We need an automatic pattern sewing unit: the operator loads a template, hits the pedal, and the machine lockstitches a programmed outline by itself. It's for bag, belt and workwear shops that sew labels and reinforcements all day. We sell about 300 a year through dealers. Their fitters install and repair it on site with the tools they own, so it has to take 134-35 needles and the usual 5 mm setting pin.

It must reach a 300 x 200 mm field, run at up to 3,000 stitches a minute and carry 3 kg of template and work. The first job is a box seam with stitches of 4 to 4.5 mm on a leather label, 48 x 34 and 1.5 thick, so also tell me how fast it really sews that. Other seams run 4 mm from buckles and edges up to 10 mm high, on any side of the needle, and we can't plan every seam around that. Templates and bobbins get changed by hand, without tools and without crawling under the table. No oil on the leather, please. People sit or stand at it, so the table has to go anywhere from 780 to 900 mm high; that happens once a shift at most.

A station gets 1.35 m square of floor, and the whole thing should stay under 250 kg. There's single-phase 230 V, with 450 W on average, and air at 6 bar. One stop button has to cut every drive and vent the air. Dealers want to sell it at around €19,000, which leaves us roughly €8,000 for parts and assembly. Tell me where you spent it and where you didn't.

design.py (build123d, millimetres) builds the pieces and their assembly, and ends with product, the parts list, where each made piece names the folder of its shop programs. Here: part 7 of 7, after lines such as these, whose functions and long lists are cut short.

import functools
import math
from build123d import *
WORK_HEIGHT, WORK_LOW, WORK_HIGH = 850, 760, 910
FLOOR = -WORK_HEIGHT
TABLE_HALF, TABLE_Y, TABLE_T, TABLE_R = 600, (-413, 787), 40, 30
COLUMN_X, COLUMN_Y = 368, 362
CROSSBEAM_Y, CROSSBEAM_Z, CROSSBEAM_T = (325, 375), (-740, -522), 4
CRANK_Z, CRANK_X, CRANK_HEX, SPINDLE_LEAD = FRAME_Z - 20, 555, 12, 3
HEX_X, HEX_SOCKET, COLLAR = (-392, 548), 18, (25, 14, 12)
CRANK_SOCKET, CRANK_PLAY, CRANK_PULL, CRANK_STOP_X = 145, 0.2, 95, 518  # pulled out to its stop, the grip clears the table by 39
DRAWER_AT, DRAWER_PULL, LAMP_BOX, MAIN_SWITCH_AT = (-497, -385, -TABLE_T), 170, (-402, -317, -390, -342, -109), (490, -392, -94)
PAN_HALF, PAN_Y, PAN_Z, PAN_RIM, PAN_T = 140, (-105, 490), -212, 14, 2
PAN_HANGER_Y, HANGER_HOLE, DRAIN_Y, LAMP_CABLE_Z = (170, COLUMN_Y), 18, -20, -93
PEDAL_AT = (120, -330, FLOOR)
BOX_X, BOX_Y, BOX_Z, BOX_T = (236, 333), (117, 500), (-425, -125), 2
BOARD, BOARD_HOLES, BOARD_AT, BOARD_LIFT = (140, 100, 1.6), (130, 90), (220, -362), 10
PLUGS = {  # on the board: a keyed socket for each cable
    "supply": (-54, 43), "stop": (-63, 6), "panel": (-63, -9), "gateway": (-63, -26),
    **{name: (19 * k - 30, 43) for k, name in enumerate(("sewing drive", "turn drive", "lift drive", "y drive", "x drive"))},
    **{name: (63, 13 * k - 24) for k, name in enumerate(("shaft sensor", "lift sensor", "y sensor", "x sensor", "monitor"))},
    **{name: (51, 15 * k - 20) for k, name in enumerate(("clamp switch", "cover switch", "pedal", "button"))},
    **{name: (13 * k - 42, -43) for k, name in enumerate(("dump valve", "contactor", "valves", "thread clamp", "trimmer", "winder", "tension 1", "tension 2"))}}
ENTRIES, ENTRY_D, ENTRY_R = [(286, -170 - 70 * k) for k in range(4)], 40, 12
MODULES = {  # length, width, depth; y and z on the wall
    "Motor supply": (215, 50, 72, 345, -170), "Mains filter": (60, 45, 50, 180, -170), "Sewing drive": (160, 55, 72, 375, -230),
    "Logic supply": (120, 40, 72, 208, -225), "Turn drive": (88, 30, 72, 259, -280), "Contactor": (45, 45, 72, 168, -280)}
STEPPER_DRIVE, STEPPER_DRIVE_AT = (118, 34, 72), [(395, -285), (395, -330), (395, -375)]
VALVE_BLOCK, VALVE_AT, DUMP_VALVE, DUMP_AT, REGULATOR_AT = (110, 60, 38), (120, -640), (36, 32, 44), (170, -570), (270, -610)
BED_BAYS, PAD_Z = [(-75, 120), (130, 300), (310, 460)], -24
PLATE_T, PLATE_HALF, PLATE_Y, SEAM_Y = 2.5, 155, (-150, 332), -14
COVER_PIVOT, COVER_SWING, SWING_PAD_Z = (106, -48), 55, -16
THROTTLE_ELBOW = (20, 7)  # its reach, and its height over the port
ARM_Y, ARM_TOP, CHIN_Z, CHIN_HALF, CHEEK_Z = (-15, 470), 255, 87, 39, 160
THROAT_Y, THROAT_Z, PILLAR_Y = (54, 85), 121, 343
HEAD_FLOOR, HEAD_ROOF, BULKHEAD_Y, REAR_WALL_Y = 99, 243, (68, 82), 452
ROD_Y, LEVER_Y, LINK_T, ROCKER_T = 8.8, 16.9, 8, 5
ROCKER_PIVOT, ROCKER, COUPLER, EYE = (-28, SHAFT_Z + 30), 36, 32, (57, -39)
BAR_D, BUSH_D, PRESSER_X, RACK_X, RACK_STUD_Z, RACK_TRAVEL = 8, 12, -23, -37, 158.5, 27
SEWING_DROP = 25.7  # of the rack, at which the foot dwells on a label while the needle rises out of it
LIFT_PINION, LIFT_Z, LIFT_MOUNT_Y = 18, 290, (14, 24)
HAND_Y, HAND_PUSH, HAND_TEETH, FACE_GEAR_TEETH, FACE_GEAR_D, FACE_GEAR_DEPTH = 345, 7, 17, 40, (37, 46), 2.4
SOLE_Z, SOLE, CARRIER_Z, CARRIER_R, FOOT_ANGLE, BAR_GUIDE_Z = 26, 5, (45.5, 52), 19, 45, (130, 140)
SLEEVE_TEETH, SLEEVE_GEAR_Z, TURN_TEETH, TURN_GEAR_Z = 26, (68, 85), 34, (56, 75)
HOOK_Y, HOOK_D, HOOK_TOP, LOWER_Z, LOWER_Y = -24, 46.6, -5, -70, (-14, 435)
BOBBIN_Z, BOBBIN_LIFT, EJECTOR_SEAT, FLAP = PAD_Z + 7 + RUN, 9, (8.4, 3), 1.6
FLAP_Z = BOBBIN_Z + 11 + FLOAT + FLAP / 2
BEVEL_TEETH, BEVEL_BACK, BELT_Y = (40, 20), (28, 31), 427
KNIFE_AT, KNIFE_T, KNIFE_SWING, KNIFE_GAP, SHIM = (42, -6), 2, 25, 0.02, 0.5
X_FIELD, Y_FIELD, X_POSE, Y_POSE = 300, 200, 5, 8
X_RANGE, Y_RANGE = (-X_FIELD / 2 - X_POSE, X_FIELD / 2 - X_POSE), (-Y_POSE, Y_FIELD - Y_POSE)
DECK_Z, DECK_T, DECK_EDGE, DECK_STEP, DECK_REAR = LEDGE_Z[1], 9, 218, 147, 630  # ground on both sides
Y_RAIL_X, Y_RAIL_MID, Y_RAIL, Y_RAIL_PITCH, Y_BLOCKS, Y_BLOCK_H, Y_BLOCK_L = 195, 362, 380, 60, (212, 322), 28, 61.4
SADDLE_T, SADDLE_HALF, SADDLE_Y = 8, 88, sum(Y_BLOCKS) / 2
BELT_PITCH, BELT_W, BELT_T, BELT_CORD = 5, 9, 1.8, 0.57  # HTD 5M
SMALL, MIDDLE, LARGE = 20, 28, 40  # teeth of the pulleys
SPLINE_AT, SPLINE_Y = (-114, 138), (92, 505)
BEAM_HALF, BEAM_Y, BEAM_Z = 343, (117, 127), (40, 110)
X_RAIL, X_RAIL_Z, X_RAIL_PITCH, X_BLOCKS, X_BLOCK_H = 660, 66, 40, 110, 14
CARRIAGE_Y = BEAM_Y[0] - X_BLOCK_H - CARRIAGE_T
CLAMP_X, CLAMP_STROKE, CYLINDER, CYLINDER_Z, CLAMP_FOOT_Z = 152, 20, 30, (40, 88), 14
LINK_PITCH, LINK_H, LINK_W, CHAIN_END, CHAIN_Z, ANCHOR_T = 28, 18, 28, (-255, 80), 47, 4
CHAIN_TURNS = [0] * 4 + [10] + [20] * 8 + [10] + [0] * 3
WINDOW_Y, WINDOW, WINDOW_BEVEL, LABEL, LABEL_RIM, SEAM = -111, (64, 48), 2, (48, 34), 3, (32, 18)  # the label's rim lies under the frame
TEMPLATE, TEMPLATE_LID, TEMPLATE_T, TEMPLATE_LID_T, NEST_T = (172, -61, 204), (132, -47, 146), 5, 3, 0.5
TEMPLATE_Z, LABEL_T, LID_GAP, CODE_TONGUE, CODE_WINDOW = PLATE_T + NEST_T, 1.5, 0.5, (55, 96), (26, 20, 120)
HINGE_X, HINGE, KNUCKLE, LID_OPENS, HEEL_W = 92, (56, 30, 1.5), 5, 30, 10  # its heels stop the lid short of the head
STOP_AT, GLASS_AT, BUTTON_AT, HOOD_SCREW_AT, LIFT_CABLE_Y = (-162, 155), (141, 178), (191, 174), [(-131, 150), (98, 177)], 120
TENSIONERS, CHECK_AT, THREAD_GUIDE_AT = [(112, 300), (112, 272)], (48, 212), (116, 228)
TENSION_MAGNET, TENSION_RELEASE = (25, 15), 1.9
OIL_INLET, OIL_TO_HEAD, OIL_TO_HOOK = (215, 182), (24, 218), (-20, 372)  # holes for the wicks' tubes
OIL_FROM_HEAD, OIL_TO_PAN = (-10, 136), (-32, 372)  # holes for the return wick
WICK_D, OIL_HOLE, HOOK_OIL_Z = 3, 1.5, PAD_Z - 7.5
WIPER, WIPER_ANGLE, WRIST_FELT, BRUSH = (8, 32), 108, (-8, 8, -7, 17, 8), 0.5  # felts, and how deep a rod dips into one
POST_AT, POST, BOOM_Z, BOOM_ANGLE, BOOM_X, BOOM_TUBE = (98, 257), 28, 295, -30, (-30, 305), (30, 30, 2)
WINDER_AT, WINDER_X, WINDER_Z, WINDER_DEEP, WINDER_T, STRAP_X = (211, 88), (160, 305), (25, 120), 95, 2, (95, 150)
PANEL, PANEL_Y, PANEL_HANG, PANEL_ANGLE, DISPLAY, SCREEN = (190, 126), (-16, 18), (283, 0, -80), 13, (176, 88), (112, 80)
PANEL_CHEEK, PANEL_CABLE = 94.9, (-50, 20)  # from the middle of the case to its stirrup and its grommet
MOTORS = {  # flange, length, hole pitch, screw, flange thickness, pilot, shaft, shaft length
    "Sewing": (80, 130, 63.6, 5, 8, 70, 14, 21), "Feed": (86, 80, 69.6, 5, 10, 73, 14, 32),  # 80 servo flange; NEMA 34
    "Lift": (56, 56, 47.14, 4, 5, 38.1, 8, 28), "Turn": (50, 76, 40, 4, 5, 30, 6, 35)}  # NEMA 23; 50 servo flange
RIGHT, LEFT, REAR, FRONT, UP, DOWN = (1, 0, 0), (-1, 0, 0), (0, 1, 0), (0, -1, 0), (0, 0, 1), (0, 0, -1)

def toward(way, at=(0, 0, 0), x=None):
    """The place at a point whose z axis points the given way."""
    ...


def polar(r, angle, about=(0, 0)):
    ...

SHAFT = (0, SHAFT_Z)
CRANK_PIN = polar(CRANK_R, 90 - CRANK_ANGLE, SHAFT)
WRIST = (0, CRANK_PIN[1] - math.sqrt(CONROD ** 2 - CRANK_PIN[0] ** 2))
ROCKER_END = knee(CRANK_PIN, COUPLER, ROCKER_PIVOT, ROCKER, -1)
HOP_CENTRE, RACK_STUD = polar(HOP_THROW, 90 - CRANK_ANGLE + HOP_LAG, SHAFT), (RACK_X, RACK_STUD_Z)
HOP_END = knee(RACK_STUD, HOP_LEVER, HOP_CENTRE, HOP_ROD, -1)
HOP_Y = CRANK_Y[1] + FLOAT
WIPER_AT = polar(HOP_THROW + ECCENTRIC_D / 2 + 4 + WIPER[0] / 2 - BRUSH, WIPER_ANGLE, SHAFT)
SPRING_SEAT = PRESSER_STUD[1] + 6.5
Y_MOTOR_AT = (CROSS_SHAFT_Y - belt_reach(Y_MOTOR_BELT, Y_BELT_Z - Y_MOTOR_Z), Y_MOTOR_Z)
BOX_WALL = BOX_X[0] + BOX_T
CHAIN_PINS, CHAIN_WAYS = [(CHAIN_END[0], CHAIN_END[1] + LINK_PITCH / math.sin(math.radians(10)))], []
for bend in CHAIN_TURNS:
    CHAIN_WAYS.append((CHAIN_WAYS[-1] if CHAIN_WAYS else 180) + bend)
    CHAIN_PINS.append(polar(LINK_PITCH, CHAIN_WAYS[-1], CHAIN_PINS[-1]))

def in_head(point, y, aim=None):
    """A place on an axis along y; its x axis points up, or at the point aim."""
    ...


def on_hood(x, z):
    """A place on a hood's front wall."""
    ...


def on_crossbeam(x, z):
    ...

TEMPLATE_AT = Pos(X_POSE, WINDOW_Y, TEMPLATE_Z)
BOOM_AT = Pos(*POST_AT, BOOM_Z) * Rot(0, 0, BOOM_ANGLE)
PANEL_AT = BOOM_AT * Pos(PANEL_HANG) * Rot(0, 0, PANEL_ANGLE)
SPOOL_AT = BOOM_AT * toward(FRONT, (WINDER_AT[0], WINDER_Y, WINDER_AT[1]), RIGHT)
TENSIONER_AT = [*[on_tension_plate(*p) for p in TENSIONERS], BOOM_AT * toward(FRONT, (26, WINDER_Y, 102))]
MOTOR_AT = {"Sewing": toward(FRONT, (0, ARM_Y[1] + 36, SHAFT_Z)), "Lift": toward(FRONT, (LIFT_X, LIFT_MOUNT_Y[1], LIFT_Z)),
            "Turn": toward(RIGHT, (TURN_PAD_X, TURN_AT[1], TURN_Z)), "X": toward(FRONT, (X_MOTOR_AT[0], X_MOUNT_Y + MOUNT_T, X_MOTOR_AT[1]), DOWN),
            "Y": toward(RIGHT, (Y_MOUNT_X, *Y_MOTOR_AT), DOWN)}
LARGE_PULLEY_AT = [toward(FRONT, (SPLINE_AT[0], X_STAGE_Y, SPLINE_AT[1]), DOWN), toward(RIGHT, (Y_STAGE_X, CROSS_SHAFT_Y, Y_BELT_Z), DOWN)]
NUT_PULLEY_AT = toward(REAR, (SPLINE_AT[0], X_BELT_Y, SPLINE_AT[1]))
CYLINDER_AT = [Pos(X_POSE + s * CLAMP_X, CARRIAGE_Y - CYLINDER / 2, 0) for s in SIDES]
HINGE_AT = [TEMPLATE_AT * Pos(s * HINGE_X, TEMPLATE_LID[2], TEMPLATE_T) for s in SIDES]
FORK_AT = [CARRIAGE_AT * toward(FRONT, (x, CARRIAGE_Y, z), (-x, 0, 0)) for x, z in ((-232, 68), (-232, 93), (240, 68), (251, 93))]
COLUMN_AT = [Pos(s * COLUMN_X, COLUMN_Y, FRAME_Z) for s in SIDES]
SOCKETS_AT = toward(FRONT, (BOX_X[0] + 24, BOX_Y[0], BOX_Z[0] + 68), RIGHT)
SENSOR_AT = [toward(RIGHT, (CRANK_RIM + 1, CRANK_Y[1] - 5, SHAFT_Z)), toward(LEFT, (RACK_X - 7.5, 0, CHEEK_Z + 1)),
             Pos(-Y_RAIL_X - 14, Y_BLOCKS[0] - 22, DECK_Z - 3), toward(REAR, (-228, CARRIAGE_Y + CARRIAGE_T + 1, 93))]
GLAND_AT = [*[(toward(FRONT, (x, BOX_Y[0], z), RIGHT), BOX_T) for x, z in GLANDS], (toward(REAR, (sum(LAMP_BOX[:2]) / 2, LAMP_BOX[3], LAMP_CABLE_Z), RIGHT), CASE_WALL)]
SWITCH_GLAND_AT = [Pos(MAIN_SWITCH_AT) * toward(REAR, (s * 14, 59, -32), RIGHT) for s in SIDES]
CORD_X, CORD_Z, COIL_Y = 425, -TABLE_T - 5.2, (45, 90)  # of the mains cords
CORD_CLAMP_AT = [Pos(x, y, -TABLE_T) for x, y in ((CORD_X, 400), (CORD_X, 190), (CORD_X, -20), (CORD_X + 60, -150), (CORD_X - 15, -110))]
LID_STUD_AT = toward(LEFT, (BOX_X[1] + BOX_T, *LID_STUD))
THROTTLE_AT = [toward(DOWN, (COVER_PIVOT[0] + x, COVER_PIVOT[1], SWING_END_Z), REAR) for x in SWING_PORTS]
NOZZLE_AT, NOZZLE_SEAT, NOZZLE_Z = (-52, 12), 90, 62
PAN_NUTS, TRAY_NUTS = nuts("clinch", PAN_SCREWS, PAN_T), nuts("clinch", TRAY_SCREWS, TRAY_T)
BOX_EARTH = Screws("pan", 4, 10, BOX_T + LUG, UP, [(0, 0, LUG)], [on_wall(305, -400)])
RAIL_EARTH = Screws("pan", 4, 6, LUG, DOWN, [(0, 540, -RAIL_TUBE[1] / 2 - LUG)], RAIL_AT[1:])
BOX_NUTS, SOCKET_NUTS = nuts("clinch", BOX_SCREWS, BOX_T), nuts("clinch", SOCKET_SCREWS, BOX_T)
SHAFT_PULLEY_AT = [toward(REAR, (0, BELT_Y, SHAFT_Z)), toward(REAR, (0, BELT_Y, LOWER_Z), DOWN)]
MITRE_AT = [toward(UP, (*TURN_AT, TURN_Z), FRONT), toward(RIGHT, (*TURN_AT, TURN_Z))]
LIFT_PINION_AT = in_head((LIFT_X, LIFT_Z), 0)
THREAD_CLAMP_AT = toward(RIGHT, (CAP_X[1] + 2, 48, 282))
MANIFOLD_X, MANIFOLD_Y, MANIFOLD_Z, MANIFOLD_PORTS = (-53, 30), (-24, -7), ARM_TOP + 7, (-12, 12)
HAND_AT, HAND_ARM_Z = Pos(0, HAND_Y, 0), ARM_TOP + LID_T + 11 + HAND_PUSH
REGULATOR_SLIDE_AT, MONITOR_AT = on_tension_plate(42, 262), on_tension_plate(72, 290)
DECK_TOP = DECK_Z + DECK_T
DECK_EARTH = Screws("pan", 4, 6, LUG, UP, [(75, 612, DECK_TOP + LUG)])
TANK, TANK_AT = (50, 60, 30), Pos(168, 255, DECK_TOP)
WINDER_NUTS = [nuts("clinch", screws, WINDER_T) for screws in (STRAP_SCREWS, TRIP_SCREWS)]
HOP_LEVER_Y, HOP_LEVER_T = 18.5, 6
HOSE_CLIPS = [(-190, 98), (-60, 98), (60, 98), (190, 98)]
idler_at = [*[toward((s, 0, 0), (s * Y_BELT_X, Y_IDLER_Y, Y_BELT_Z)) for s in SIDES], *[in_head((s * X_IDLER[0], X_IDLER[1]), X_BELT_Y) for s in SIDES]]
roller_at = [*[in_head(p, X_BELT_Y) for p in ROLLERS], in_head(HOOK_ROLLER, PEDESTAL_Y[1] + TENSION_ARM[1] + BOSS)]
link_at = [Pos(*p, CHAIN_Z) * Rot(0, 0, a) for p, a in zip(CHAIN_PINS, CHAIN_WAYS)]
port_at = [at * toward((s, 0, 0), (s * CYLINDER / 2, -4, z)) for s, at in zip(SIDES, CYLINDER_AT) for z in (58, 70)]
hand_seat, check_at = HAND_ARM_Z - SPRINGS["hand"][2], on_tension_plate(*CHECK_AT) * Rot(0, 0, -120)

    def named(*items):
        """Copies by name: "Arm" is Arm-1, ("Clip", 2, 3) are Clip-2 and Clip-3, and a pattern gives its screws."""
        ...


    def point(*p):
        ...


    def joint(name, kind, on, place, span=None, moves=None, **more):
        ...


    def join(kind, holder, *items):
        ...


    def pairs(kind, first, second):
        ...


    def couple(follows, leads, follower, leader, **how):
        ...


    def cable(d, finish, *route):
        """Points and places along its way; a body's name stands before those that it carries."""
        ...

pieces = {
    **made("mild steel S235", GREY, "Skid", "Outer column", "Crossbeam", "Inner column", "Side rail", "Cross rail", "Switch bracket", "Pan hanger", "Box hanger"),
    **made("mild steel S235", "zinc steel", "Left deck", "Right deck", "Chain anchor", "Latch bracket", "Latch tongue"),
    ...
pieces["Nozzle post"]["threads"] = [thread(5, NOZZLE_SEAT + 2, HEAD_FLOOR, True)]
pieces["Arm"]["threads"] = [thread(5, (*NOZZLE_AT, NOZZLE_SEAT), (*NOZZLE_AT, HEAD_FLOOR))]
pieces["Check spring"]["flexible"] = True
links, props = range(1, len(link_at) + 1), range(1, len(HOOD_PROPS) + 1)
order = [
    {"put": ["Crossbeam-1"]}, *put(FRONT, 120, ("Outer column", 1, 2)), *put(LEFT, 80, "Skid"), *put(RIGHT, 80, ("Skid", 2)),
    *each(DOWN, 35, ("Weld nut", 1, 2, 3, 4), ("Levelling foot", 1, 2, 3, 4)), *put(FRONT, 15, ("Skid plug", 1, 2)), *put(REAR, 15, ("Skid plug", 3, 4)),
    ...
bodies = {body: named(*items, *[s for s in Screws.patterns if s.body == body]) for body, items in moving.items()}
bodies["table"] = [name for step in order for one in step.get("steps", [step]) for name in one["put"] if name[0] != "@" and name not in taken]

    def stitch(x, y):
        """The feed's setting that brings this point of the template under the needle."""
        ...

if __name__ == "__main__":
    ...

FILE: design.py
    def head(stitches, lift=-SEWING_DROP):
        return {"arm shaft": 360 * stitches, "foot lift": lift}

    def tension(release):
        return {"tension 1": release, "tension 2": release}

    seam = [(-SEAM[0] / 2, SEAM[1] / 2), (-SEAM[0] / 4, SEAM[1] / 2), (0, SEAM[1] / 2), (SEAM[0] / 4, SEAM[1] / 2), (SEAM[0] / 2, SEAM[1] / 2), (SEAM[0] / 2, 0), (SEAM[0] / 2, -SEAM[1] / 2)]
    sewing = {**stitch(*seam[0]), "foot lift": -SEWING_DROP}
    hook_open = {"y feed": Y_RANGE[1], "hook cover": COVER_SWING}
    small_mm, middle_mm = (teeth * BELT_PITCH / 360 for teeth in (SMALL, MIDDLE))

    def terminal(module, along):
        """A point on a module's terminal strip, and the point in the wiring room before it."""
        _, _, depth, y, z = MODULES.get(module) or (*STEPPER_DRIVE, *STEPPER_DRIVE_AT[module])
        return [(BOX_WALL + depth, y + along, z), (BOX_X[1] - 11, y + along, z)]

    def plug(name):
        y, z = BOARD_AT[0] + PLUGS[name][0], BOARD_AT[1] + PLUGS[name][1]
        return [(BOX_WALL + BOARD_LIFT + BOARD[2], y, z), (BOX_WALL + 50, y, z), (BOX_X[1] - 14, y + 6, z)]

    def out_of_box(grommet, seat):
        x, z = polar(ENTRY_R, 45 * seat, ENTRIES[grommet])
        return [(BOX_X[1] - 11, BOX_Y[1] - 55, z), (x + 12, BOX_Y[1] - 28, z), *[(x, BOX_Y[1] + y, z) for y in (-13, -5, 4, 20)]]

    def riser(x):
        """Up through the table's notch."""
        return [(150 + x / 3, 620, -190 + x / 4), (x, 646, -80), (x, 646, -20), (x, 646, 40)]

    def over_deck(x, y):
        return [*riser(x), (x, 646, DECK_Z), (x, 638, DECK_TOP + 12), (x, 600, DECK_TOP + 15), (x, 470, DECK_TOP + 15), (x, y, DECK_TOP + 15)]

    def up_post(x):
        y = POST_AT[1] + POST / 2 + 5
        return [*over_deck(x, y + 40), (x, y + 6, DECK_TOP + 24), (x, y, 220), (x, y, 238), (x, y, 252)]

    def to_post(x, z):
        return [*up_post(x), (x - 8, 277, z - 6), (66, 262, z), (56, 200, z), (54, 150, z)]

    def to_beam(x, z):
        """From the notch in a slack loop to the left lattice arm."""
        return [*riser(x)[:3], (x - 20, 630, 20), (-200, 600, 14), (-300, 520, 10), (-280, 430, 24), "beam", (-222, 350, z + 10), (-214, 300, z + 4)]

    def through_chain(z, aside=0):
        links_way = [p for k, at in zip(links, link_at) for p in (f"link {k}", at * Pos(LINK_PITCH / 2, aside, z - CHAIN_Z))]
        return [(-214, 285, 94), (-214, 262, 96), (-214, 243, 88), (-222, 240 - aside, z + 8), (CHAIN_END[0] + 14, CHAIN_PINS[0][1] - aside, z), *links_way,
                "carriage", (CHAIN_END[0] + 14, CHAIN_END[1] + aside, z)]

    def hose(colour, k):
        """One of the two lines to the clamp: valve, chain, a fork for the left cylinder, and along the carriage to the right one, whose fork has its stem plugged."""
        x, z, port = VALVE_AT[0] - 30 + 12 * k, HOSE_CLIPS[0][1] + 5 * k - 2, [[at * Pos(0, 0, out) for out in (24, 14)] for at in port_at[k::2]]
        along = [(X_POSE + u + w, CARRIAGE_Y - 3.5, z) for u, _ in HOSE_CLIPS for w in (-8, 8)]
        branch = lambda side, up: [Pos(0, 0, 4.6 * up) * FORK_AT[2 * side + k] * Pos(out, 0, 5) for out in (14, 22)]
        return [cable(4, colour, *from_valve(x), *to_beam(-96 - 6 * k, 60 + 5 * k)[1:], *through_chain(CHAIN_Z + 2 + 5 * k), (-226, 74, 54 + 6 * k), (-230, 54, 66 + 10 * k), (-258, 54, 72 + 16 * k),
                      *[FORK_AT[k] * Pos(-out, 0, off) for out, off in ((42, 20), (28, 5), (14, 5))]),
                cable(4, colour, "carriage", *branch(0, 1), *along, *branch(1, 1)[::-1]),
                *[cable(4, colour, "carriage", *branch(side, -1), *port[side]) for side in (0, 1)]]

    def from_valve(x):
        y = CROSSBEAM_Y[1] - CROSSBEAM_T - VALVE_BLOCK[2]
        return ["base", (x, y, VALVE_AT[1]), (x, y - 25, VALVE_AT[1] + 15), (x, y - 28, CROSSBEAM_Z[1]), (x, 400, -450), (x - 30, 560, -440), "table", (x - 90, 630, -260)]

    BLACK, LEAD_GREY, EARTH, BLUE = "black rubber", "#6d7074 plastic", "#7fb21e plastic", "#2f7fc0 plastic"
    switch_rear = lambda k: [SWITCH_GLAND_AT[k] * Pos(0, 0, z) for z in (-10, 8, 25, 45)]
    clamped = lambda *which: [CORD_CLAMP_AT[k] * Pos(0, y, CORD_Z + TABLE_T) for k in which for y in (25, 6, -6, -25)]
    gland = lambda k: [GLAND_AT[k][0] * Pos(0, 0, z) for z in (38, 25, 8, -9, -16)]
    under_bed = lambda seat: [(PAN_HALF + x, *polar(3.6, 90 * seat, (PAN_HANGER_Y[0], CRANK_Z))) for x in (26, 10, -6, -20)]
    into_arm = lambda k: [TANK_AT * Pos(-TANK[1] / 2, 4 * k - 20, 8), *[(x, *polar(2.3, 180 - 90 * k, OIL_INLET)) for x in (112, 66, 50, 34, 26)]]
    coil = [(COLUMN_X + (34 + 2 * (k // 8)) * math.sin(math.pi * k / 4), COIL_Y[0] + 5 + 1.1 * k, -205 + (112 + 2 * (k // 8)) * math.cos(math.pi * k / 4)) for k in range(33)]
    earth_stud = lambda dz: [BOX_EARTH.places[0] * Pos(0, 0, 3), (275, 308, -400 + dz), (BOX_X[1] - 11, 330, -398 + dz)]
    cables = [
        # Mains
        cable(8, BLACK, "base", (235, 780, FLOOR + 4), (280, 640, FLOOR + 6), (312, 545, FLOOR + 60), (340, 490, -600), "table", (356, 460, -330), (390, 470, -150), (CORD_X - 4, 468, -70),
              *clamped(0, 1, 2, 3), *switch_rear(1)[::-1]),
        cable(8, BLACK, *switch_rear(0), *clamped(4)[::-1], (408, -40, -84), (345, 10, -100), *coil, (400, 92, -130), (370, 66, -185), (320, 60, -200), *gland(0), (316, 146, -196), *terminal("Mains filter", -15)[::-1]),
        cable(5, BLACK, GLAND_AT[2][0] * Pos(0, 0, -28), *gland(2)[::-1], (-335, -280, -92), (-280, -268, -80), (120, -262, -62), (205, -100, -60), (215, 20, -170), (245, 40, -230),
              (285, 56, -240), *gland(1), (BOX_X[1] - 16, 146, -234), *terminal("Logic supply", -38)[::-1]),  # to the switch of the optional sewing lamp, which is left off
        *[cable(d, finish, *terminal(a, u), *terminal(b, v)[::-1]) for d, finish, a, u, b, v in (
            (5, BLACK, "Mains filter", 0, "Contactor", -8), (4, BLACK, "Mains filter", 15, "Logic supply", -15), (5, BLACK, "Contactor", 0, "Motor supply", -65), (5, BLACK, "Contactor", 8, "Sewing drive", -50),
            (4, "red plastic", "Motor supply", -40, "Turn drive", 25), *[(4, "red plastic", "Motor supply", 15 + 10 * k, k, 10 * k - 35) for k in range(3)])],
        cable(3, EARTH, *terminal("Mains filter", -8), (BOX_X[1] - 11, 200, -200), (BOX_X[1] - 11, 240, -260), (BOX_X[1] - 11, 290, -330), *earth_stud(4)[1::-1]),
        cable(3, EARTH, *earth_stud(0), *out_of_box(3, 6), (340, 540, -250), RAIL_EARTH.places[0] * Pos(0, 0, 30), RAIL_EARTH.places[0] * Pos(0, 0, 3)),
        cable(3, EARTH, *earth_stud(-4), *out_of_box(3, 5), *over_deck(75, 0)[:6], DECK_EARTH.places[0] * Pos(0, 0, 3)),
        cable(3, EARTH, *earth_stud(-8)[:2], (300, 295, -412), LID_STUD_AT * Pos(0, 0, 24), LID_STUD_AT * Pos(0, 0, 12)),
        # Inside the control box
        cable(4, "red plastic", *terminal("Logic supply", 0), *plug("supply")[::-1]),
        cable(3, LEAD_GREY, *plug("contactor"), *terminal("Contactor", 14)[::-1]),
        *[cable(3, LEAD_GREY, *plug(f"{axis} drive"), *terminal(module, along)[::-1])
          for axis, module, along in (("turn", "Turn drive", -20), ("sewing", "Sewing drive", -30), ("x", 0, 0), ("y", 1, 0), ("lift", 2, 0))],
        cable(3, LEAD_GREY, *plug("gateway")[:2], (290, 160, -370), SOCKETS_AT * Pos(0, 0, -28), SOCKETS_AT * Pos(0, 0, -14)),
        # Motors
        *[cable(d, BLACK, *terminal("Sewing drive", along), *out_of_box(0, seat), *riser(x), (x, 652, 160), (x, 652, 190), (x, MOTOR_AT["Sewing"].position.Y + MOTORS["Sewing"][1], 208))
          for d, along, seat, x in ((7, 35, 0, 12), (5, 50, 4, -12))],
        cable(6, BLACK, *terminal(0, 30), *out_of_box(1, 0), *riser(-30), (-30, 630, 85), MOTOR_AT["X"] * Pos(0, 0, -MOTORS["Feed"][1])),
        cable(6, BLACK, *terminal(1, 30), *out_of_box(1, 2), *riser(50), (52, 625, 90), (55, Y_MOTOR_AT[0] + MOTORS["Feed"][0] / 2, Y_MOTOR_AT[1] - 10)),
        cable(5, BLACK, *terminal(2, 30), *out_of_box(1, 4), *over_deck(-64, 170), (-64, 128, 198), (-64, LIFT_CABLE_Y, 220), (-64, LIFT_CABLE_Y, 255), (-45, 108, 285), MOTOR_AT["Lift"] * Pos(0, 0, -MOTORS["Lift"][1])),
        *[cable(4, finish, *terminal("Turn drive", along), *out_of_box(1, seat), *over_deck(x, 120), (x, 85, 184), (x, 72, 160), (x, 68, 130), (x, 57, 122), (x, 51.5, 140), (x, 49, z + 6), (x, 38, z + 10), (x, y, z))
          for finish, along, seat, x, y, z in ((BLACK, 0, 5, -100, 15, 152), ("yellow plastic", 10, 7, -124, 15, 162))],

        cable(4, BLACK, *plug("winder"), *out_of_box(2, 0), *up_post(102), *[BOOM_AT * Pos(p) for p in ((40, 30, -10), (150, 125, 40), (WINDER_X[0] + 22, 132, WINDER_AT[1] - 6),
              (WINDER_X[0] + 22, 112, WINDER_AT[1]), (WINDER_X[0] + 24, 98, WINDER_AT[1]))], SPOOL_AT * Pos(0, 0, -59)),
        cable(3, BLACK, *plug("trimmer"), *out_of_box(3, 4), (190, 520, -220), (185, 400, -135), (185, 210, -110), *under_bed(0), (95, 130, -95), (85, 20, -76), (75, KNIFE_AT[1], -70), (KNIFE_AT[0] + 20, KNIFE_AT[1], -70)),
        # Panel, buttons and sensors
        cable(6, LEAD_GREY, *plug("panel"), *out_of_box(2, 2), *up_post(108), BOOM_AT * Pos(60, 22, -14), BOOM_AT * Pos(190, 34, -30), *[PANEL_AT * Pos(PANEL_CABLE[0], y, PANEL_CABLE[1]) for y in (44, 26, 16, PANEL_Y[0] + 18)]),
        cable(4, LEAD_GREY, *plug("stop"), *out_of_box(2, 4), *over_deck(-112, 200), (-150, 160, 186), (-162, 130, 168), on_hood(*STOP_AT) * Pos(0, 0, -55), on_hood(*STOP_AT) * Pos(0, 0, -40)),
        cable(4, LEAD_GREY, *plug("button"), *out_of_box(3, 1), *over_deck(120, 240), (135, 212, 192), (182, 198, 190),  # four cores: the button's contact and its lamp
              on_hood(*BUTTON_AT) * Pos(0, 10, -24), on_hood(*BUTTON_AT) * Pos(0, 6, -14)),
        *[cable(3, LEAD_GREY, *plug(name), *out_of_box(grommet, seat), *route) for name, grommet, seat, route in (
            ("shaft sensor", 2, 5, [*to_post(85, 262), (51, 136, 240), (51, 104, 208), (56, 60, 197), SENSOR_AT[0] * Pos(0, 0, 22)]),
            ("lift sensor", 2, 6, [*over_deck(-70, 120), (-70, 85, 184), (-70, 72, 160), (-70, 68, 130), (-70, 57, 122), (-70, 51.5, 140), (-74, 44, 156), (-80, 10, 161), SENSOR_AT[1] * Pos(0, 0, 22)]),
            ("y sensor", 2, 7, [*over_deck(-118, 260), (-190, 212, 192), SENSOR_AT[2] * Pos(0, 0, 22)]),
            ("x sensor", 3, 0, [*to_beam(-108, 70), (-222, 250, 100), SENSOR_AT[3] * Pos(0, 0, 50), SENSOR_AT[3] * Pos(0, 0, 22)]),
            ("clamp switch", 0, 5, [*to_beam(-114, 75), *through_chain(CHAIN_Z + 4.5, 4), (-205, 84, 52), CYLINDER_AT[0] * Pos(-CYLINDER / 2, 7, 50)]),
            ("cover switch", 0, 6, [(196, 530, -200), (191, 400, -135), (191, 210, -110), *under_bed(3), (100, 130, -102), (112, 20, -76), (COVER_PIVOT[0], -14, -42), (COVER_PIVOT[0], COVER_PIVOT[1] + 15.5, -38)]),
            ("monitor", 3, 2, [*to_post(90, 268), (40, 134, 280), (38, 104, 312), (48, 84, 330), (64, 74, 332), MONITOR_AT * Pos(0, 32, 6), MONITOR_AT * Pos(0, 23, 6)]))],
        *[cable(3, BLACK, *plug(f"tension {k}"), *out_of_box(0, k + 1), *up_post(57 + 5 * k), (56 + 2 * k, 262, 290 - 6 * k), (52, 220, z), (52, y + 30, z), (52, y + TENSION_MAGNET[0] / 2, z))
          for k, (y, z) in enumerate(TENSIONERS, 1)],
        cable(3, BLACK, *plug("thread clamp"), *out_of_box(2, 1), *to_post(95, 274), (38, 132, 274), (32, 90, 280), THREAD_CLAMP_AT * Pos(0, -24, 10), THREAD_CLAMP_AT * Pos(0, -12, 6)),
        cable(4, LEAD_GREY, *plug("pedal"), *out_of_box(3, 3), (100, 510, -290), (-120, 330, -280), (-172, 280, -383), (-189, 280, -450), "base", (-180, 250, -760), (-60, 60, FLOOR + 3),
              Pos(PEDAL_AT) * Pos(0, 270, 10), Pos(PEDAL_AT) * Pos(0, 220, 20)),
        cable(4, LEAD_GREY, *from_valve(VALVE_AT[0] + 34)[:5], (240, 540, -450), "table", *out_of_box(3, 7)[::-1], *plug("valves")[::-1]),
        cable(3, LEAD_GREY, "base", *[on_crossbeam(*DUMP_AT) * Pos(0, 0, DUMP_VALVE[2] + z) for z in (0, 15)], *from_valve(DUMP_AT[0])[3:5], (250, 545, -440), "table", *out_of_box(1, 6)[::-1], *plug("dump valve")[::-1]),
        # Air
        cable(8, BLUE, "base", (190, 780, FLOOR + 4), (260, 520, FLOOR + 5), (305, 340, FLOOR + 20), (316, 295, -740), (318, 318, -640), (312, 346, -612), on_crossbeam(*REGULATOR_AT) * Pos(21, 0, 20)),
        *[cable(6, BLUE, "base", *[on_crossbeam(x, z) * Pos(0, 0, 20) for x, z in route]) for route in (
            ((REGULATOR_AT[0] - 21, REGULATOR_AT[1]), (232, -607), (205, -573), (DUMP_AT[0] + DUMP_VALVE[0] / 2, DUMP_AT[1])),
            ((DUMP_AT[0] - DUMP_VALVE[0] / 2, DUMP_AT[1]), (125, -571), (104, -590), (102, VALVE_AT[1] + VALVE_BLOCK[1] / 2)))],
        *hose("#d8453c plastic", 0), *hose("#e8c020 plastic", 1),
        *[cable(4, BLUE, *from_valve(VALVE_AT[0] + 6 * k - 6)[:4], (170, 220, -400), "table", (185, 168, -150), *under_bed(k + 1), (108 + 5 * k, 120, -102), (102 + 10 * k, 45, -100),
                *[THROTTLE_AT[k] * Pos(THROTTLE_ELBOW[0] + out, 0, THROTTLE_ELBOW[1]) for out in (16, 0)]) for k in (0, 1)],
        cable(4, "#c9ccd0 plastic", *from_valve(VALVE_AT[0] + 14), *over_deck(-86, 190)[1:], (-70, 134, 198), (-69, LIFT_CABLE_Y + 3, 220), (-69, LIFT_CABLE_Y, 245), (-68, 80, 264), (-66, -30, 264), (-46, -58, 262),
              *[(MANIFOLD_PORTS[0], MANIFOLD_Y[0] - y, MANIFOLD_Z) for y in (26, 14)]),
        cable(4, "#c9ccd0 plastic", *[(MANIFOLD_PORTS[1], MANIFOLD_Y[0] - y, MANIFOLD_Z) for y in (14, 26)], (-12, -64, 268), (-56, -60, 274), (-74, -26, 274), (-72, 84, 270),
              *[(-65, LIFT_CABLE_Y - 5, z) for z in (256, 238, 222, 206)], (-74, 102, 192), (-82, 85, 182), (-82, 72, 160), (-82, 68, 120), (-81, 58, 85), (-79, 30, 84), (NOZZLE_AT[0] - 27, NOZZLE_AT[1], NOZZLE_Z + 20)),
        # Oil: from the filler in the sight glass to the tank, and on by wicks in tubes to the hollow rocker stud, the hop rod's wiper, the wrist felt and the hook's felt ring
        cable(6, "clear", *[on_hood(*GLASS_AT) * Pos(11, 0, -z) for z in (12, 24)], (160, 205, 184), TANK_AT * Pos(0, -TANK[0] / 2, 9)),
        *[cable(WICK_D, "clear", *into_arm(k), (20, 190, 208), (8, 150, 228), (x, 112, z), (x, 92, z), (x, end, z)) for k, (x, z), end in ((0, ROCKER_PIVOT, BULKHEAD_Y[1] - 4), (1, WIPER_AT, BULKHEAD_Y[1]))],
        cable(WICK_D, "clear", *into_arm(3), (20, 190, 200), *[(OIL_TO_HEAD[0], y, OIL_TO_HEAD[1]) for y in (130, 90, 75, BULKHEAD_Y[0] - 1)],
              (31, 62, 202), (32, 63, 165), (24, 62, 125), (18, 52, 106), (17, 26, 105), (WRIST_FELT[1], 12, HEAD_FLOOR + 8)),
        cable(WICK_D, "clear", *into_arm(2), (16, 240, 165), (0, 340, 152), *[(*OIL_TO_HOOK, z) for z in (120, 20, 0, -20, -45)], (-24, 340, -68), (-30, 280, -68), (-48, 60, -66), (-54, -6, -40),
              *[(x, HOOK_Y, HOOK_OIL_Z) for x in (-40, -26, -16, -7)]),
        # The return wick draws the spent oil off the head's floor, along the tunnel and down the pillar, from where it drips to the pan
        cable(WICK_D, "clear", *[(x, y, HEAD_FLOOR + WICK_D / 2) for x, y in ((3, 26), (-2, 40))], (OIL_FROM_HEAD[0] + 2, 51, 108), (OIL_FROM_HEAD[0], 55, 126),
              *[(OIL_FROM_HEAD[0], y, OIL_FROM_HEAD[1]) for y in (BULKHEAD_Y[0] - 2, 75, 90, 130)], (OIL_TO_PAN[0] + 3, PILLAR_Y, OIL_FROM_HEAD[1]),
              *[(*OIL_TO_PAN, z) for z in (115, 20, 0, -20, -45)]),
    ]

    product = {
        "name": "Automatic pattern sewing unit",
        "yearly": 300,
        "pieces": pieces,
        "bodies": bodies,
        "joins": [
            # MIG fillet welds
            *pairs("weld", ("Outer column", 1, 2), ("Skid", 1, 2)), *join("weld", "Crossbeam", ("Outer column", 1, 2)), *pairs("weld", ("Inner column", 1, 2), ("Side rail", 1, 2)),
            *pairs("weld", ("Cross rail", 1, 1, 2, 2), ("Side rail", 1, 2, 1, 2)), *pairs("weld", ("Weld nut", 1, 2, 3, 4), ("Skid", 1, 1, 2, 2)),
            # TIG welds, oil-tight
            *join("weld", "Oil pan", ("Pan corner", 1, 2, 3, 4), "Drain nut"),
            *join("press", "Hexagon shaft", "Crank stop"), *join("press", "Drawer guide", "Drawer stop"), *join("press", "Hook housing", "Felt ring"),
            *join("press", "Oil pan", PAN_NUTS), *join("press", "Drive guard", TRAY_NUTS), *join("press", "Control chassis", BOX_NUTS, SOCKET_NUTS), *join("press", "Winder plate", *WINDER_NUTS),
            *pairs("press", ("Skid plug", 1, 2, 3, 4), ("Skid", 1, 2, 1, 2)), *pairs("press", ("Rail plug", 1, 2, 3, 4), ("Side rail", 1, 2, 1, 2)), *join("press", "Boom", ("Boom plug", 1, 2)),
            *join("press", "Control lid", "Earth stud"), *join("press", "Bed", ("Dowel", 1, 2)), *join("press", "Arm", ("Dowel", 3, 4, 5, 6)),
            *join("press", "Left deck", ("Rail pin", 1, 2)), *join("press", "Right deck", ("Rail pin", 3, 4)),
            *pairs("press", ("Motor key", 1, 2), ("Feed rotor", 1, 2)), *join("press", "Spline shaft", "Shaft key"), *join("press", "Cross shaft", ("Shaft key", 2, 3, 4)), *join("press", "Spline nut", ("Shaft key", 5)),  # P9 seats, drawn at their nominal width
            *join("press", "Arm", ("Bar bush", 1, 2, 3, 4), ("Long bush", 1, 2), "Turn bush", "Outer ring 6202", "Rocker stud", "Felt wiper"),
            *join("press", "Motor flange", ("Outer ring 6202", 2)), *join("press", "Needle bar", "Needle holder"),
            # The inner rings are a push fit on their shafts
            *join("press", "Arm shaft", ("Inner ring 6202", 1, 2)), *join("press", "Lower shaft", ("Inner ring 6002", 1, 2)), *join("press", "Hook", ("Inner ring 688", 1, 2)),
            *join("press", "Hook housing", ("Outer ring 688", 1, 2), "Outer ring 6002"), *join("press", "Shaft pedestal", ("Outer ring 6002", 2)),
            *join("press", "Foot carrier", "Outer ring 6802"), *join("press", "Foot sleeve", "Inner ring 6802"), *join("press", "Nut bracket", "Outer ring 6805"), *join("press", "Spline nut", "Inner ring 6805"),
            *join("press", "Spline shaft", ("Inner ring 6001", 1, 2)), *join("press", "Cross shaft", ("Inner ring 6001", 3, 4)),
            *[[f"Outer ring 6001-{k + 1}", name, "press"] for k, name in enumerate(named("Spline hanger", "X motor mount", "Shaft hanger", "Y motor mount"))],
            *join("press", "Connecting rod", "Needle bearing"), *join("press", "Take up lever", ("Needle bearing", 2), "Rocker pin"), *join("press", "Hop lever", "Hop pin"),
            *join("press", "Arm cover", "Hand bush", ("Cover cap", 1, 2), "Guide rod"),
            *join("press", "Grip ring", ("Bobbin", 2)),  # it sticks on the squeezed ring and pulls off by hand
            *join("press", "Panel case", ("Panel insert", 1, 2)),  # knurled, and set in hot
            *pairs("press", ("Fork plug", 1, 2), ("Hose fork", 3, 4)),  # pushed into seal and collet, which grip it all round
            *join("snap", "Carriage", ("Hose clip", 1, 2, 3, 4)),
            *join("snap", "Rocker stud", "Clip"), *pairs("snap", ("Clip", 2, 3), ("Bar clamp", 1, 2)), *join("snap", "Lamp box lid", "Rocker switch"), *join("snap", "Control chassis", ("Entry grommet", 1, 2, 3, 4)),
            *join("snap", ("Pan hanger", 3), "Hanger grommet"), *join("snap", "Left hood", "Stop switch"), *join("snap", "Right hood", "Sight glass", "Threading button"),
            *join("glue", "Template", "Template floor", "Code plate"), *join("glue", "Template floor", "Label nest"), *join("glue", "Template lid", ("Magnet", 1, 2, 3), "Label frame"),
            *join("glue", "Hook cover", ("Glide tape", 1, 2)), *join("glue", "Wrist felt", "Arm", ("Wrist felt", 2)), *join("glue", "Lift cap", "Eyelet"), *join("glue", "Panel case", "Display"), *join("glue", "Winder strap", "Strap pad"),
            *join("rests", "Template floor", "Label"),
        ],
        "joints": [
            joint("work height", "slide", "base", COLUMN_AT[0], [WORK_LOW - WORK_HEIGHT, WORK_HIGH - WORK_HEIGHT], "table", after={"height crank": CRANK_PULL}, holds_by=named("Spindle gearhead", "Spindle ram")),
            joint("height shaft", "hinge", "table", toward(RIGHT, (COLUMN_X, COLUMN_Y, CRANK_Z))),
            joint("height crank", "slide", "height shaft", toward(RIGHT, (HEX_X[1], COLUMN_Y, CRANK_Z)), [0, CRANK_PULL]),
            joint("drawer", "slide", "table", toward(FRONT, DRAWER_AT), [0, DRAWER_PULL]),
            joint("arm shaft", "hinge", "table", in_head(SHAFT, BULKHEAD_Y[0]), after=sewing),
            joint("connecting rod", "hinge", "arm shaft", in_head(CRANK_PIN, ROD_Y)),
            joint("needle bar", "slide", "table", Pos(0, 0, HEAD_FLOOR)),
            joint("take-up", "hinge", "arm shaft", in_head(CRANK_PIN, LEVER_Y)),
            joint("rocker", "hinge", "table", in_head(ROCKER_PIVOT, LEVER_Y)),
            joint("foot lift", "slide", "table", Pos(RACK_X, 0, HEAD_FLOOR), [-RACK_TRAVEL, 0], "rack bar", after={**stitch(*seam[0]), "arm shaft": 0}),  # 20 at the foot
            joint("lift rotor", "hinge", "table", LIFT_PINION_AT),
            joint("hop rod", "hinge", "arm shaft", in_head(HOP_CENTRE, HOP_Y)),
            joint("hop lever", "hinge", "rack bar", in_head(RACK_STUD, HOP_LEVER_Y)),
            joint("presser bar", "slide", "table", Pos(PRESSER_X, 0, HEAD_FLOOR), [PLATE_T - SOLE_Z, 1]),
            joint("foot turn", "hinge", "presser bar", Pos(0, 0, CARRIER_Z[1]), None, "foot"),
            joint("turn shaft", "hinge", "table", MITRE_AT[0]),
            joint("turn rotor", "hinge", "table", MOTOR_AT["Turn"]),
            joint("hand crank", "turn-slide", "table", toward(DOWN, (0, HAND_Y, ARM_TOP)), {"slide": [0, HAND_PUSH]}),  # it turns the arm shaft only while pushed into the face gear, so has no couple
            joint("lower shaft", "hinge", "table", SHAFT_PULLEY_AT[1]),
            joint("hook", "hinge", "table", Pos(0, HOOK_Y, PAD_Z)),
            joint("bobbin latch", "hinge", "table", toward(FRONT, (0, HOOK_Y, FLAP_Z)), [0, 90], after=hook_open, holds_by=named("Bobbin latch", "Bobbin case")),
            joint("bobbin", "slide", "table", Pos(0, HOOK_Y, BOBBIN_Z), [0, BOBBIN_LIFT], after={**hook_open, "bobbin latch": 90}, comes_out=True),
            joint("trimmer", "hinge", "table", Pos(*KNIFE_AT, PAD_Z - 15), [0, KNIFE_SWING]),
            joint("hook cover", "hinge", "table", Pos(*COVER_PIVOT, 0), [0, COVER_SWING]),
            joint("winder", "hinge", "table", SPOOL_AT),
            *[joint(f"tension {k}", "slide", "table", TENSIONER_AT[k - 1], [0, TENSION_RELEASE]) for k in (1, 2)],
            joint("y feed", "slide", "table", toward(REAR, (-Y_RAIL_X, SADDLE_Y, DECK_Z - 10)), Y_RANGE, "beam"),
            joint("x feed", "slide", "beam", toward(RIGHT, (X_POSE, BEAM_Y[0] - 5, X_RAIL_Z)), X_RANGE, "carriage"),
            joint("clamp", "slide", "carriage", CYLINDER_AT[0] * Pos(0, -4, CYLINDER_Z[0]), [0, CLAMP_STROKE]),
            joint("template", "slide", "carriage", CYLINDER_AT[0] * toward(FRONT, (0, 0, TEMPLATE_Z + TEMPLATE_T)), [0, 60], after={"clamp": CLAMP_STROKE}, comes_out=True, holds_by=named("Locating pin", "Clamp foot")),
            joint("lid", "hinge", "template", HINGE_AT[0] * toward(LEFT, (0, 0, KNUCKLE / 2)), [0, LID_OPENS], holds_by="hand"),
            joint("cross shaft", "hinge", "table", LARGE_PULLEY_AT[1]),
            joint("y rotor", "hinge", "table", MOTOR_AT["Y"]),
            joint("spline", "hinge", "table", LARGE_PULLEY_AT[0]),
            joint("spline nut", "slide", "spline", NUT_PULLEY_AT),
            joint("x rotor", "hinge", "table", MOTOR_AT["X"]),
            *[joint(f"idler {k + 1}", "hinge", "table" if k < 2 else "beam", at) for k, at in enumerate(idler_at)],
            *[joint(f"roller {k + 1}", "hinge", "beam" if k < 2 else "table", at) for k, at in enumerate(roller_at)],
            *[joint(f"link {k}", "hinge", f"link {k - 1}" if k > 1 else "beam", at, [-30 - bend, 30 - bend], limp=True) for k, at, bend in zip(links, link_at, CHAIN_TURNS)],
        ],
        "loops": [
            *[{"between": between, "at": point(in_head(p, y)), "axis": REAR} for between, p, y in (
                (["connecting rod", "needle bar"], WRIST, ROD_Y), (["take-up", "rocker"], ROCKER_END, LEVER_Y), (["hop rod", "hop lever"], HOP_END, HOP_Y), (["spline nut", "beam"], SPLINE_AT, BEAM_Y[1]))],
            {"between": [f"link {links[-1]}", "carriage"], "at": point(*CHAIN_PINS[-1], CHAIN_Z), "axis": UP},
        ],
        "followers": [{"joint": "presser bar", "between": named("Bar clamp", "Hop lever"), "toward": -1}],
        "couples": [
            couple("height shaft", "work height", "Spindle input", "Spindle gearhead", ratio=360 / SPINDLE_LEAD, unit=True),
            couple("lower shaft", "arm shaft", "Lower pulley", "Shaft pulley", belt="Hook belt-1"),
            couple("roller 3", "arm shaft", ("Roller", 3), "Shaft pulley", belt="Hook belt-1", crossed=True),
            couple("hook", "lower shaft", "Bevel pinion", "Bevel wheel", ratio=-BEVEL_TEETH[0] / BEVEL_TEETH[1]),
            couple("lift rotor", "foot lift", "Lift pinion", "Rack bar", ratio=360 / (math.pi * LIFT_PINION)),
            couple("turn shaft", "foot turn", "Turn gear", "Foot sleeve", ratio=-SLEEVE_TEETH / TURN_TEETH),
            couple("turn rotor", "turn shaft", ("Mitre gear", 2), "Mitre gear", ratio=-1),
            couple("cross shaft", "y feed", "Y pulley", "Y belt clamp", belt="Y belt-1", ratio=1 / small_mm),
            couple("y rotor", "cross shaft", ("Motor pulley", 2), ("Large pulley", 2), belt="Y motor belt-1"),
            *[couple(f"idler {k}", "cross shaft", ("Idler wheel", k), ("Y pulley", k), belt=f"Y belt-{k}") for k in (1, 2)],
            couple("spline", "x feed", "Nut pulley", "X belt clamp", belt="X belt-1", ratio=1 / middle_mm),
            couple("x rotor", "spline", "Motor pulley", "Large pulley", belt="X motor belt-1"),
            *[couple(f"idler {k}", "spline", ("Idler wheel", k), "Nut pulley", belt="X belt-1") for k in (3, 4)],
            *[couple(f"roller {k}", "spline", ("Roller", k), "Nut pulley", belt="X belt-1", crossed=True) for k in (1, 2)],
        ],
        "stops": [
            {"joint": "height crank", "at": CRANK_PULL, "between": named("Height crank", "Crank stop")},
            {"joint": "drawer", "at": DRAWER_PULL, "between": named("Drawer", "Drawer stop")},
            {"joint": "clamp", "at": 0, "between": named("Clamp ram", "Clamp foot")}, {"joint": "lid", "at": LID_OPENS, "between": named("Template lid", "Template floor")},
            *[{"joint": "y feed", "at": end, "between": named("Saddle", ("Y stop", k))} for k, end in zip((1, 2), Y_RANGE)],
            *[{"joint": "x feed", "at": end, "between": named("Belt driver", ("X stop", k))} for k, end in zip((1, 2), X_RANGE)],
        ],
        "springs": [{"copy": "Presser spring-1", "from": ["presser bar", point(PRESSER_X, 0, SPRING_SEAT)], "to": ["table", point(PRESSER_X, 0, HEAD_ROOF)]},
                    {"copy": "Hand spring-1", "from": ["table", point(0, HAND_Y, hand_seat)], "to": ["hand crank", point(0, HAND_Y, HAND_ARM_Z)]},
                    {"copy": "Ejector spring-1", "from": ["table", point(0, HOOK_Y, BOBBIN_Z - EJECTOR_SEAT[1])], "to": ["bobbin", point(0, HOOK_Y, BOBBIN_Z)]},
                    *[{"copy": f"Tension spring-{k}", "from": ["table", point(at * Pos(0, 0, 9))], "to": [f"tension {k}", point(at * Pos(0, 0, 18))]} for k, at in zip((1, 2), TENSIONER_AT)]],
        # The control slows the needle to what the feed can do while it is out of the work: 3000 stitches a minute up to 0.7 mm, 1150 at 4.5 mm
        "drives": [
            {"joint": "arm shaft", "by": named("Sewing motor", "Sewing rotor"), "rated": 2.4, "peak": 7, "speed": 18000},
            {"joint": "x feed", "by": named("Feed motor", "Feed rotor"), "rated": 180, "peak": 380, "speed": 500},
            {"joint": "y feed", "by": named(("Feed motor", 2), ("Feed rotor", 2)), "rated": 250, "peak": 530, "speed": 500},
            {"joint": "foot lift", "by": named("Lift motor", "Lift rotor"), "rated": 80, "peak": 130, "speed": 200},
            {"joint": "foot turn", "by": named("Turn motor", "Turn rotor"), "rated": 0.13, "peak": 0.4, "speed": 3600},
            {"joint": "clamp", "by": named("Clamp cylinder", "Clamp ram"), "rated": 160, "peak": 180, "speed": 100},  # the force of both cylinders, of which one is named
            {"joint": "trimmer", "by": named("Trimmer solenoid", "Trimmer armature"), "rated": 0.1, "peak": 0.4, "speed": 800},
            {"joint": "hook cover", "by": named("Swing drive", "Swing drive shaft"), "rated": 0.65, "peak": 0.7, "speed": 120},
            {"joint": "winder", "by": named("Winder motor", "Winder rotor"), "rated": 0.04, "peak": 0.15, "speed": 12000},
            *[{"joint": f"tension {k}", "by": named(("Tension magnet", k), ("Tension stud", k)), "rated": 20, "peak": 30, "speed": 150} for k in (1, 2)],
        ],
        "tools": [{"on": "Template-1", "at": point(TEMPLATE_AT), "payload_kg": 3}],
        # Supply rails
        #   230 V, 6 A: cord, main switch, fused mains filter; from there the logic supply and, through the contactor, the sewing drive and the motor supply.
        #   48 V, 10 A: motor supply, for the three stepper drives and the turn drive.
        #   24 V, 4 A: logic supply, for the control board (5 V and 3.3 V are made on it), panel, gateway, sensors and the lamp switch.
        #   24 V behind the stop button: contactor, dump valve, valves, trimmer, thread clamp, tension magnets and winder. The button cuts every drive and vents the air.
        #   Earth: from the filter to a stud on the cooled wall, and on to the box's lid, the stand and the drive plate of the head.
        # Drivers and inputs, each with a cable of its own through a rear grommet and the table's notch; those of the board have a plug each
        #   Sewing motor (4 A, 12 A peak) and its encoder: sewing drive. Turn motor (2 A, 6 A peak) and its encoder: turn drive. No axis has a brake.
        #   X and Y motors (5.5 A) and lift motor (2.8 A): a stepper drive each. All five drives take step and direction from the board, and report ready to it.
        #   On the board's home signal the turn drive brings the foot to the zero of its multi-turn encoder.
        #   Winder motor, the trimmer's two coils (2 A for 50 ms each), thread clamp, both tension magnets and the valves of clamp, hook cover and nozzle: the board's low-side switches.
        #   Four reference sensors, the switches of clamp and hook cover, thread monitor, threading button, pedal and stop button: the board's inputs.
        #   Touch panel and gateway, by which seam programs come from a stick or the network: a serial line each.
        "cables": cables,
        "show": [
            {"move": {"clamp": CLAMP_STROKE}, "seconds": 0.3}, {"move": {"template": 50}, "seconds": 0.3}, {"move": {"template": 0}, "seconds": 0.3}, {"move": {"clamp": 0}, "seconds": 0.3},
            {"move": {"lid": LID_OPENS}, "seconds": 0.4}, {"move": {"lid": 0}, "seconds": 0.4},
            {"move": {"x feed": -100, "y feed": 170}, "seconds": 0.7}, {"move": {"x feed": 70}, "seconds": 0.6}, {"move": stitch(*seam[0]), "seconds": 0.4}, {"move": head(0), "seconds": 0.3},
            *[step for k, p in enumerate(seam) for step in ({"move": {**stitch(*p), "foot turn": 45 if p[1] > 0 else -45}, "seconds": 0.12}, {"move": head(k + 1), "seconds": 0.3, "steady": True})],
            {"move": {"trimmer": KNIFE_SWING, **tension(TENSION_RELEASE)}, "seconds": 0.1}, {"move": {"trimmer": 0, **head(len(seam), 0)}, "seconds": 0.3},
            {"move": {"x feed": 0, "y feed": 0, "winder": 720}, "seconds": 0.6}, {"move": tension(0), "seconds": 0.1},
        ],
        # The bare arm is set on its bed, and the drive plates on the arm with their rail pins parallel; each dowel hole is then reamed through both pieces, and the four stay a matched set
        "tolerances": {"together": [["Arm", "Bed"], ["Arm", "Left deck"], ["Arm", "Right deck"]]},
        "order": order,
        "beside": ["Pedal-1"],
        "spec": {"size": [1200, 1200, None], "grams": 225000, "volts": 230, "watts": 450,
                 "flows": [{"of": "air", "bar": 6, "bore": 2, **{end: point(x, MANIFOLD_Y[0] - 10, MANIFOLD_Z) for end, x in zip(("in", "out"), MANIFOLD_PORTS)}}]},
    }
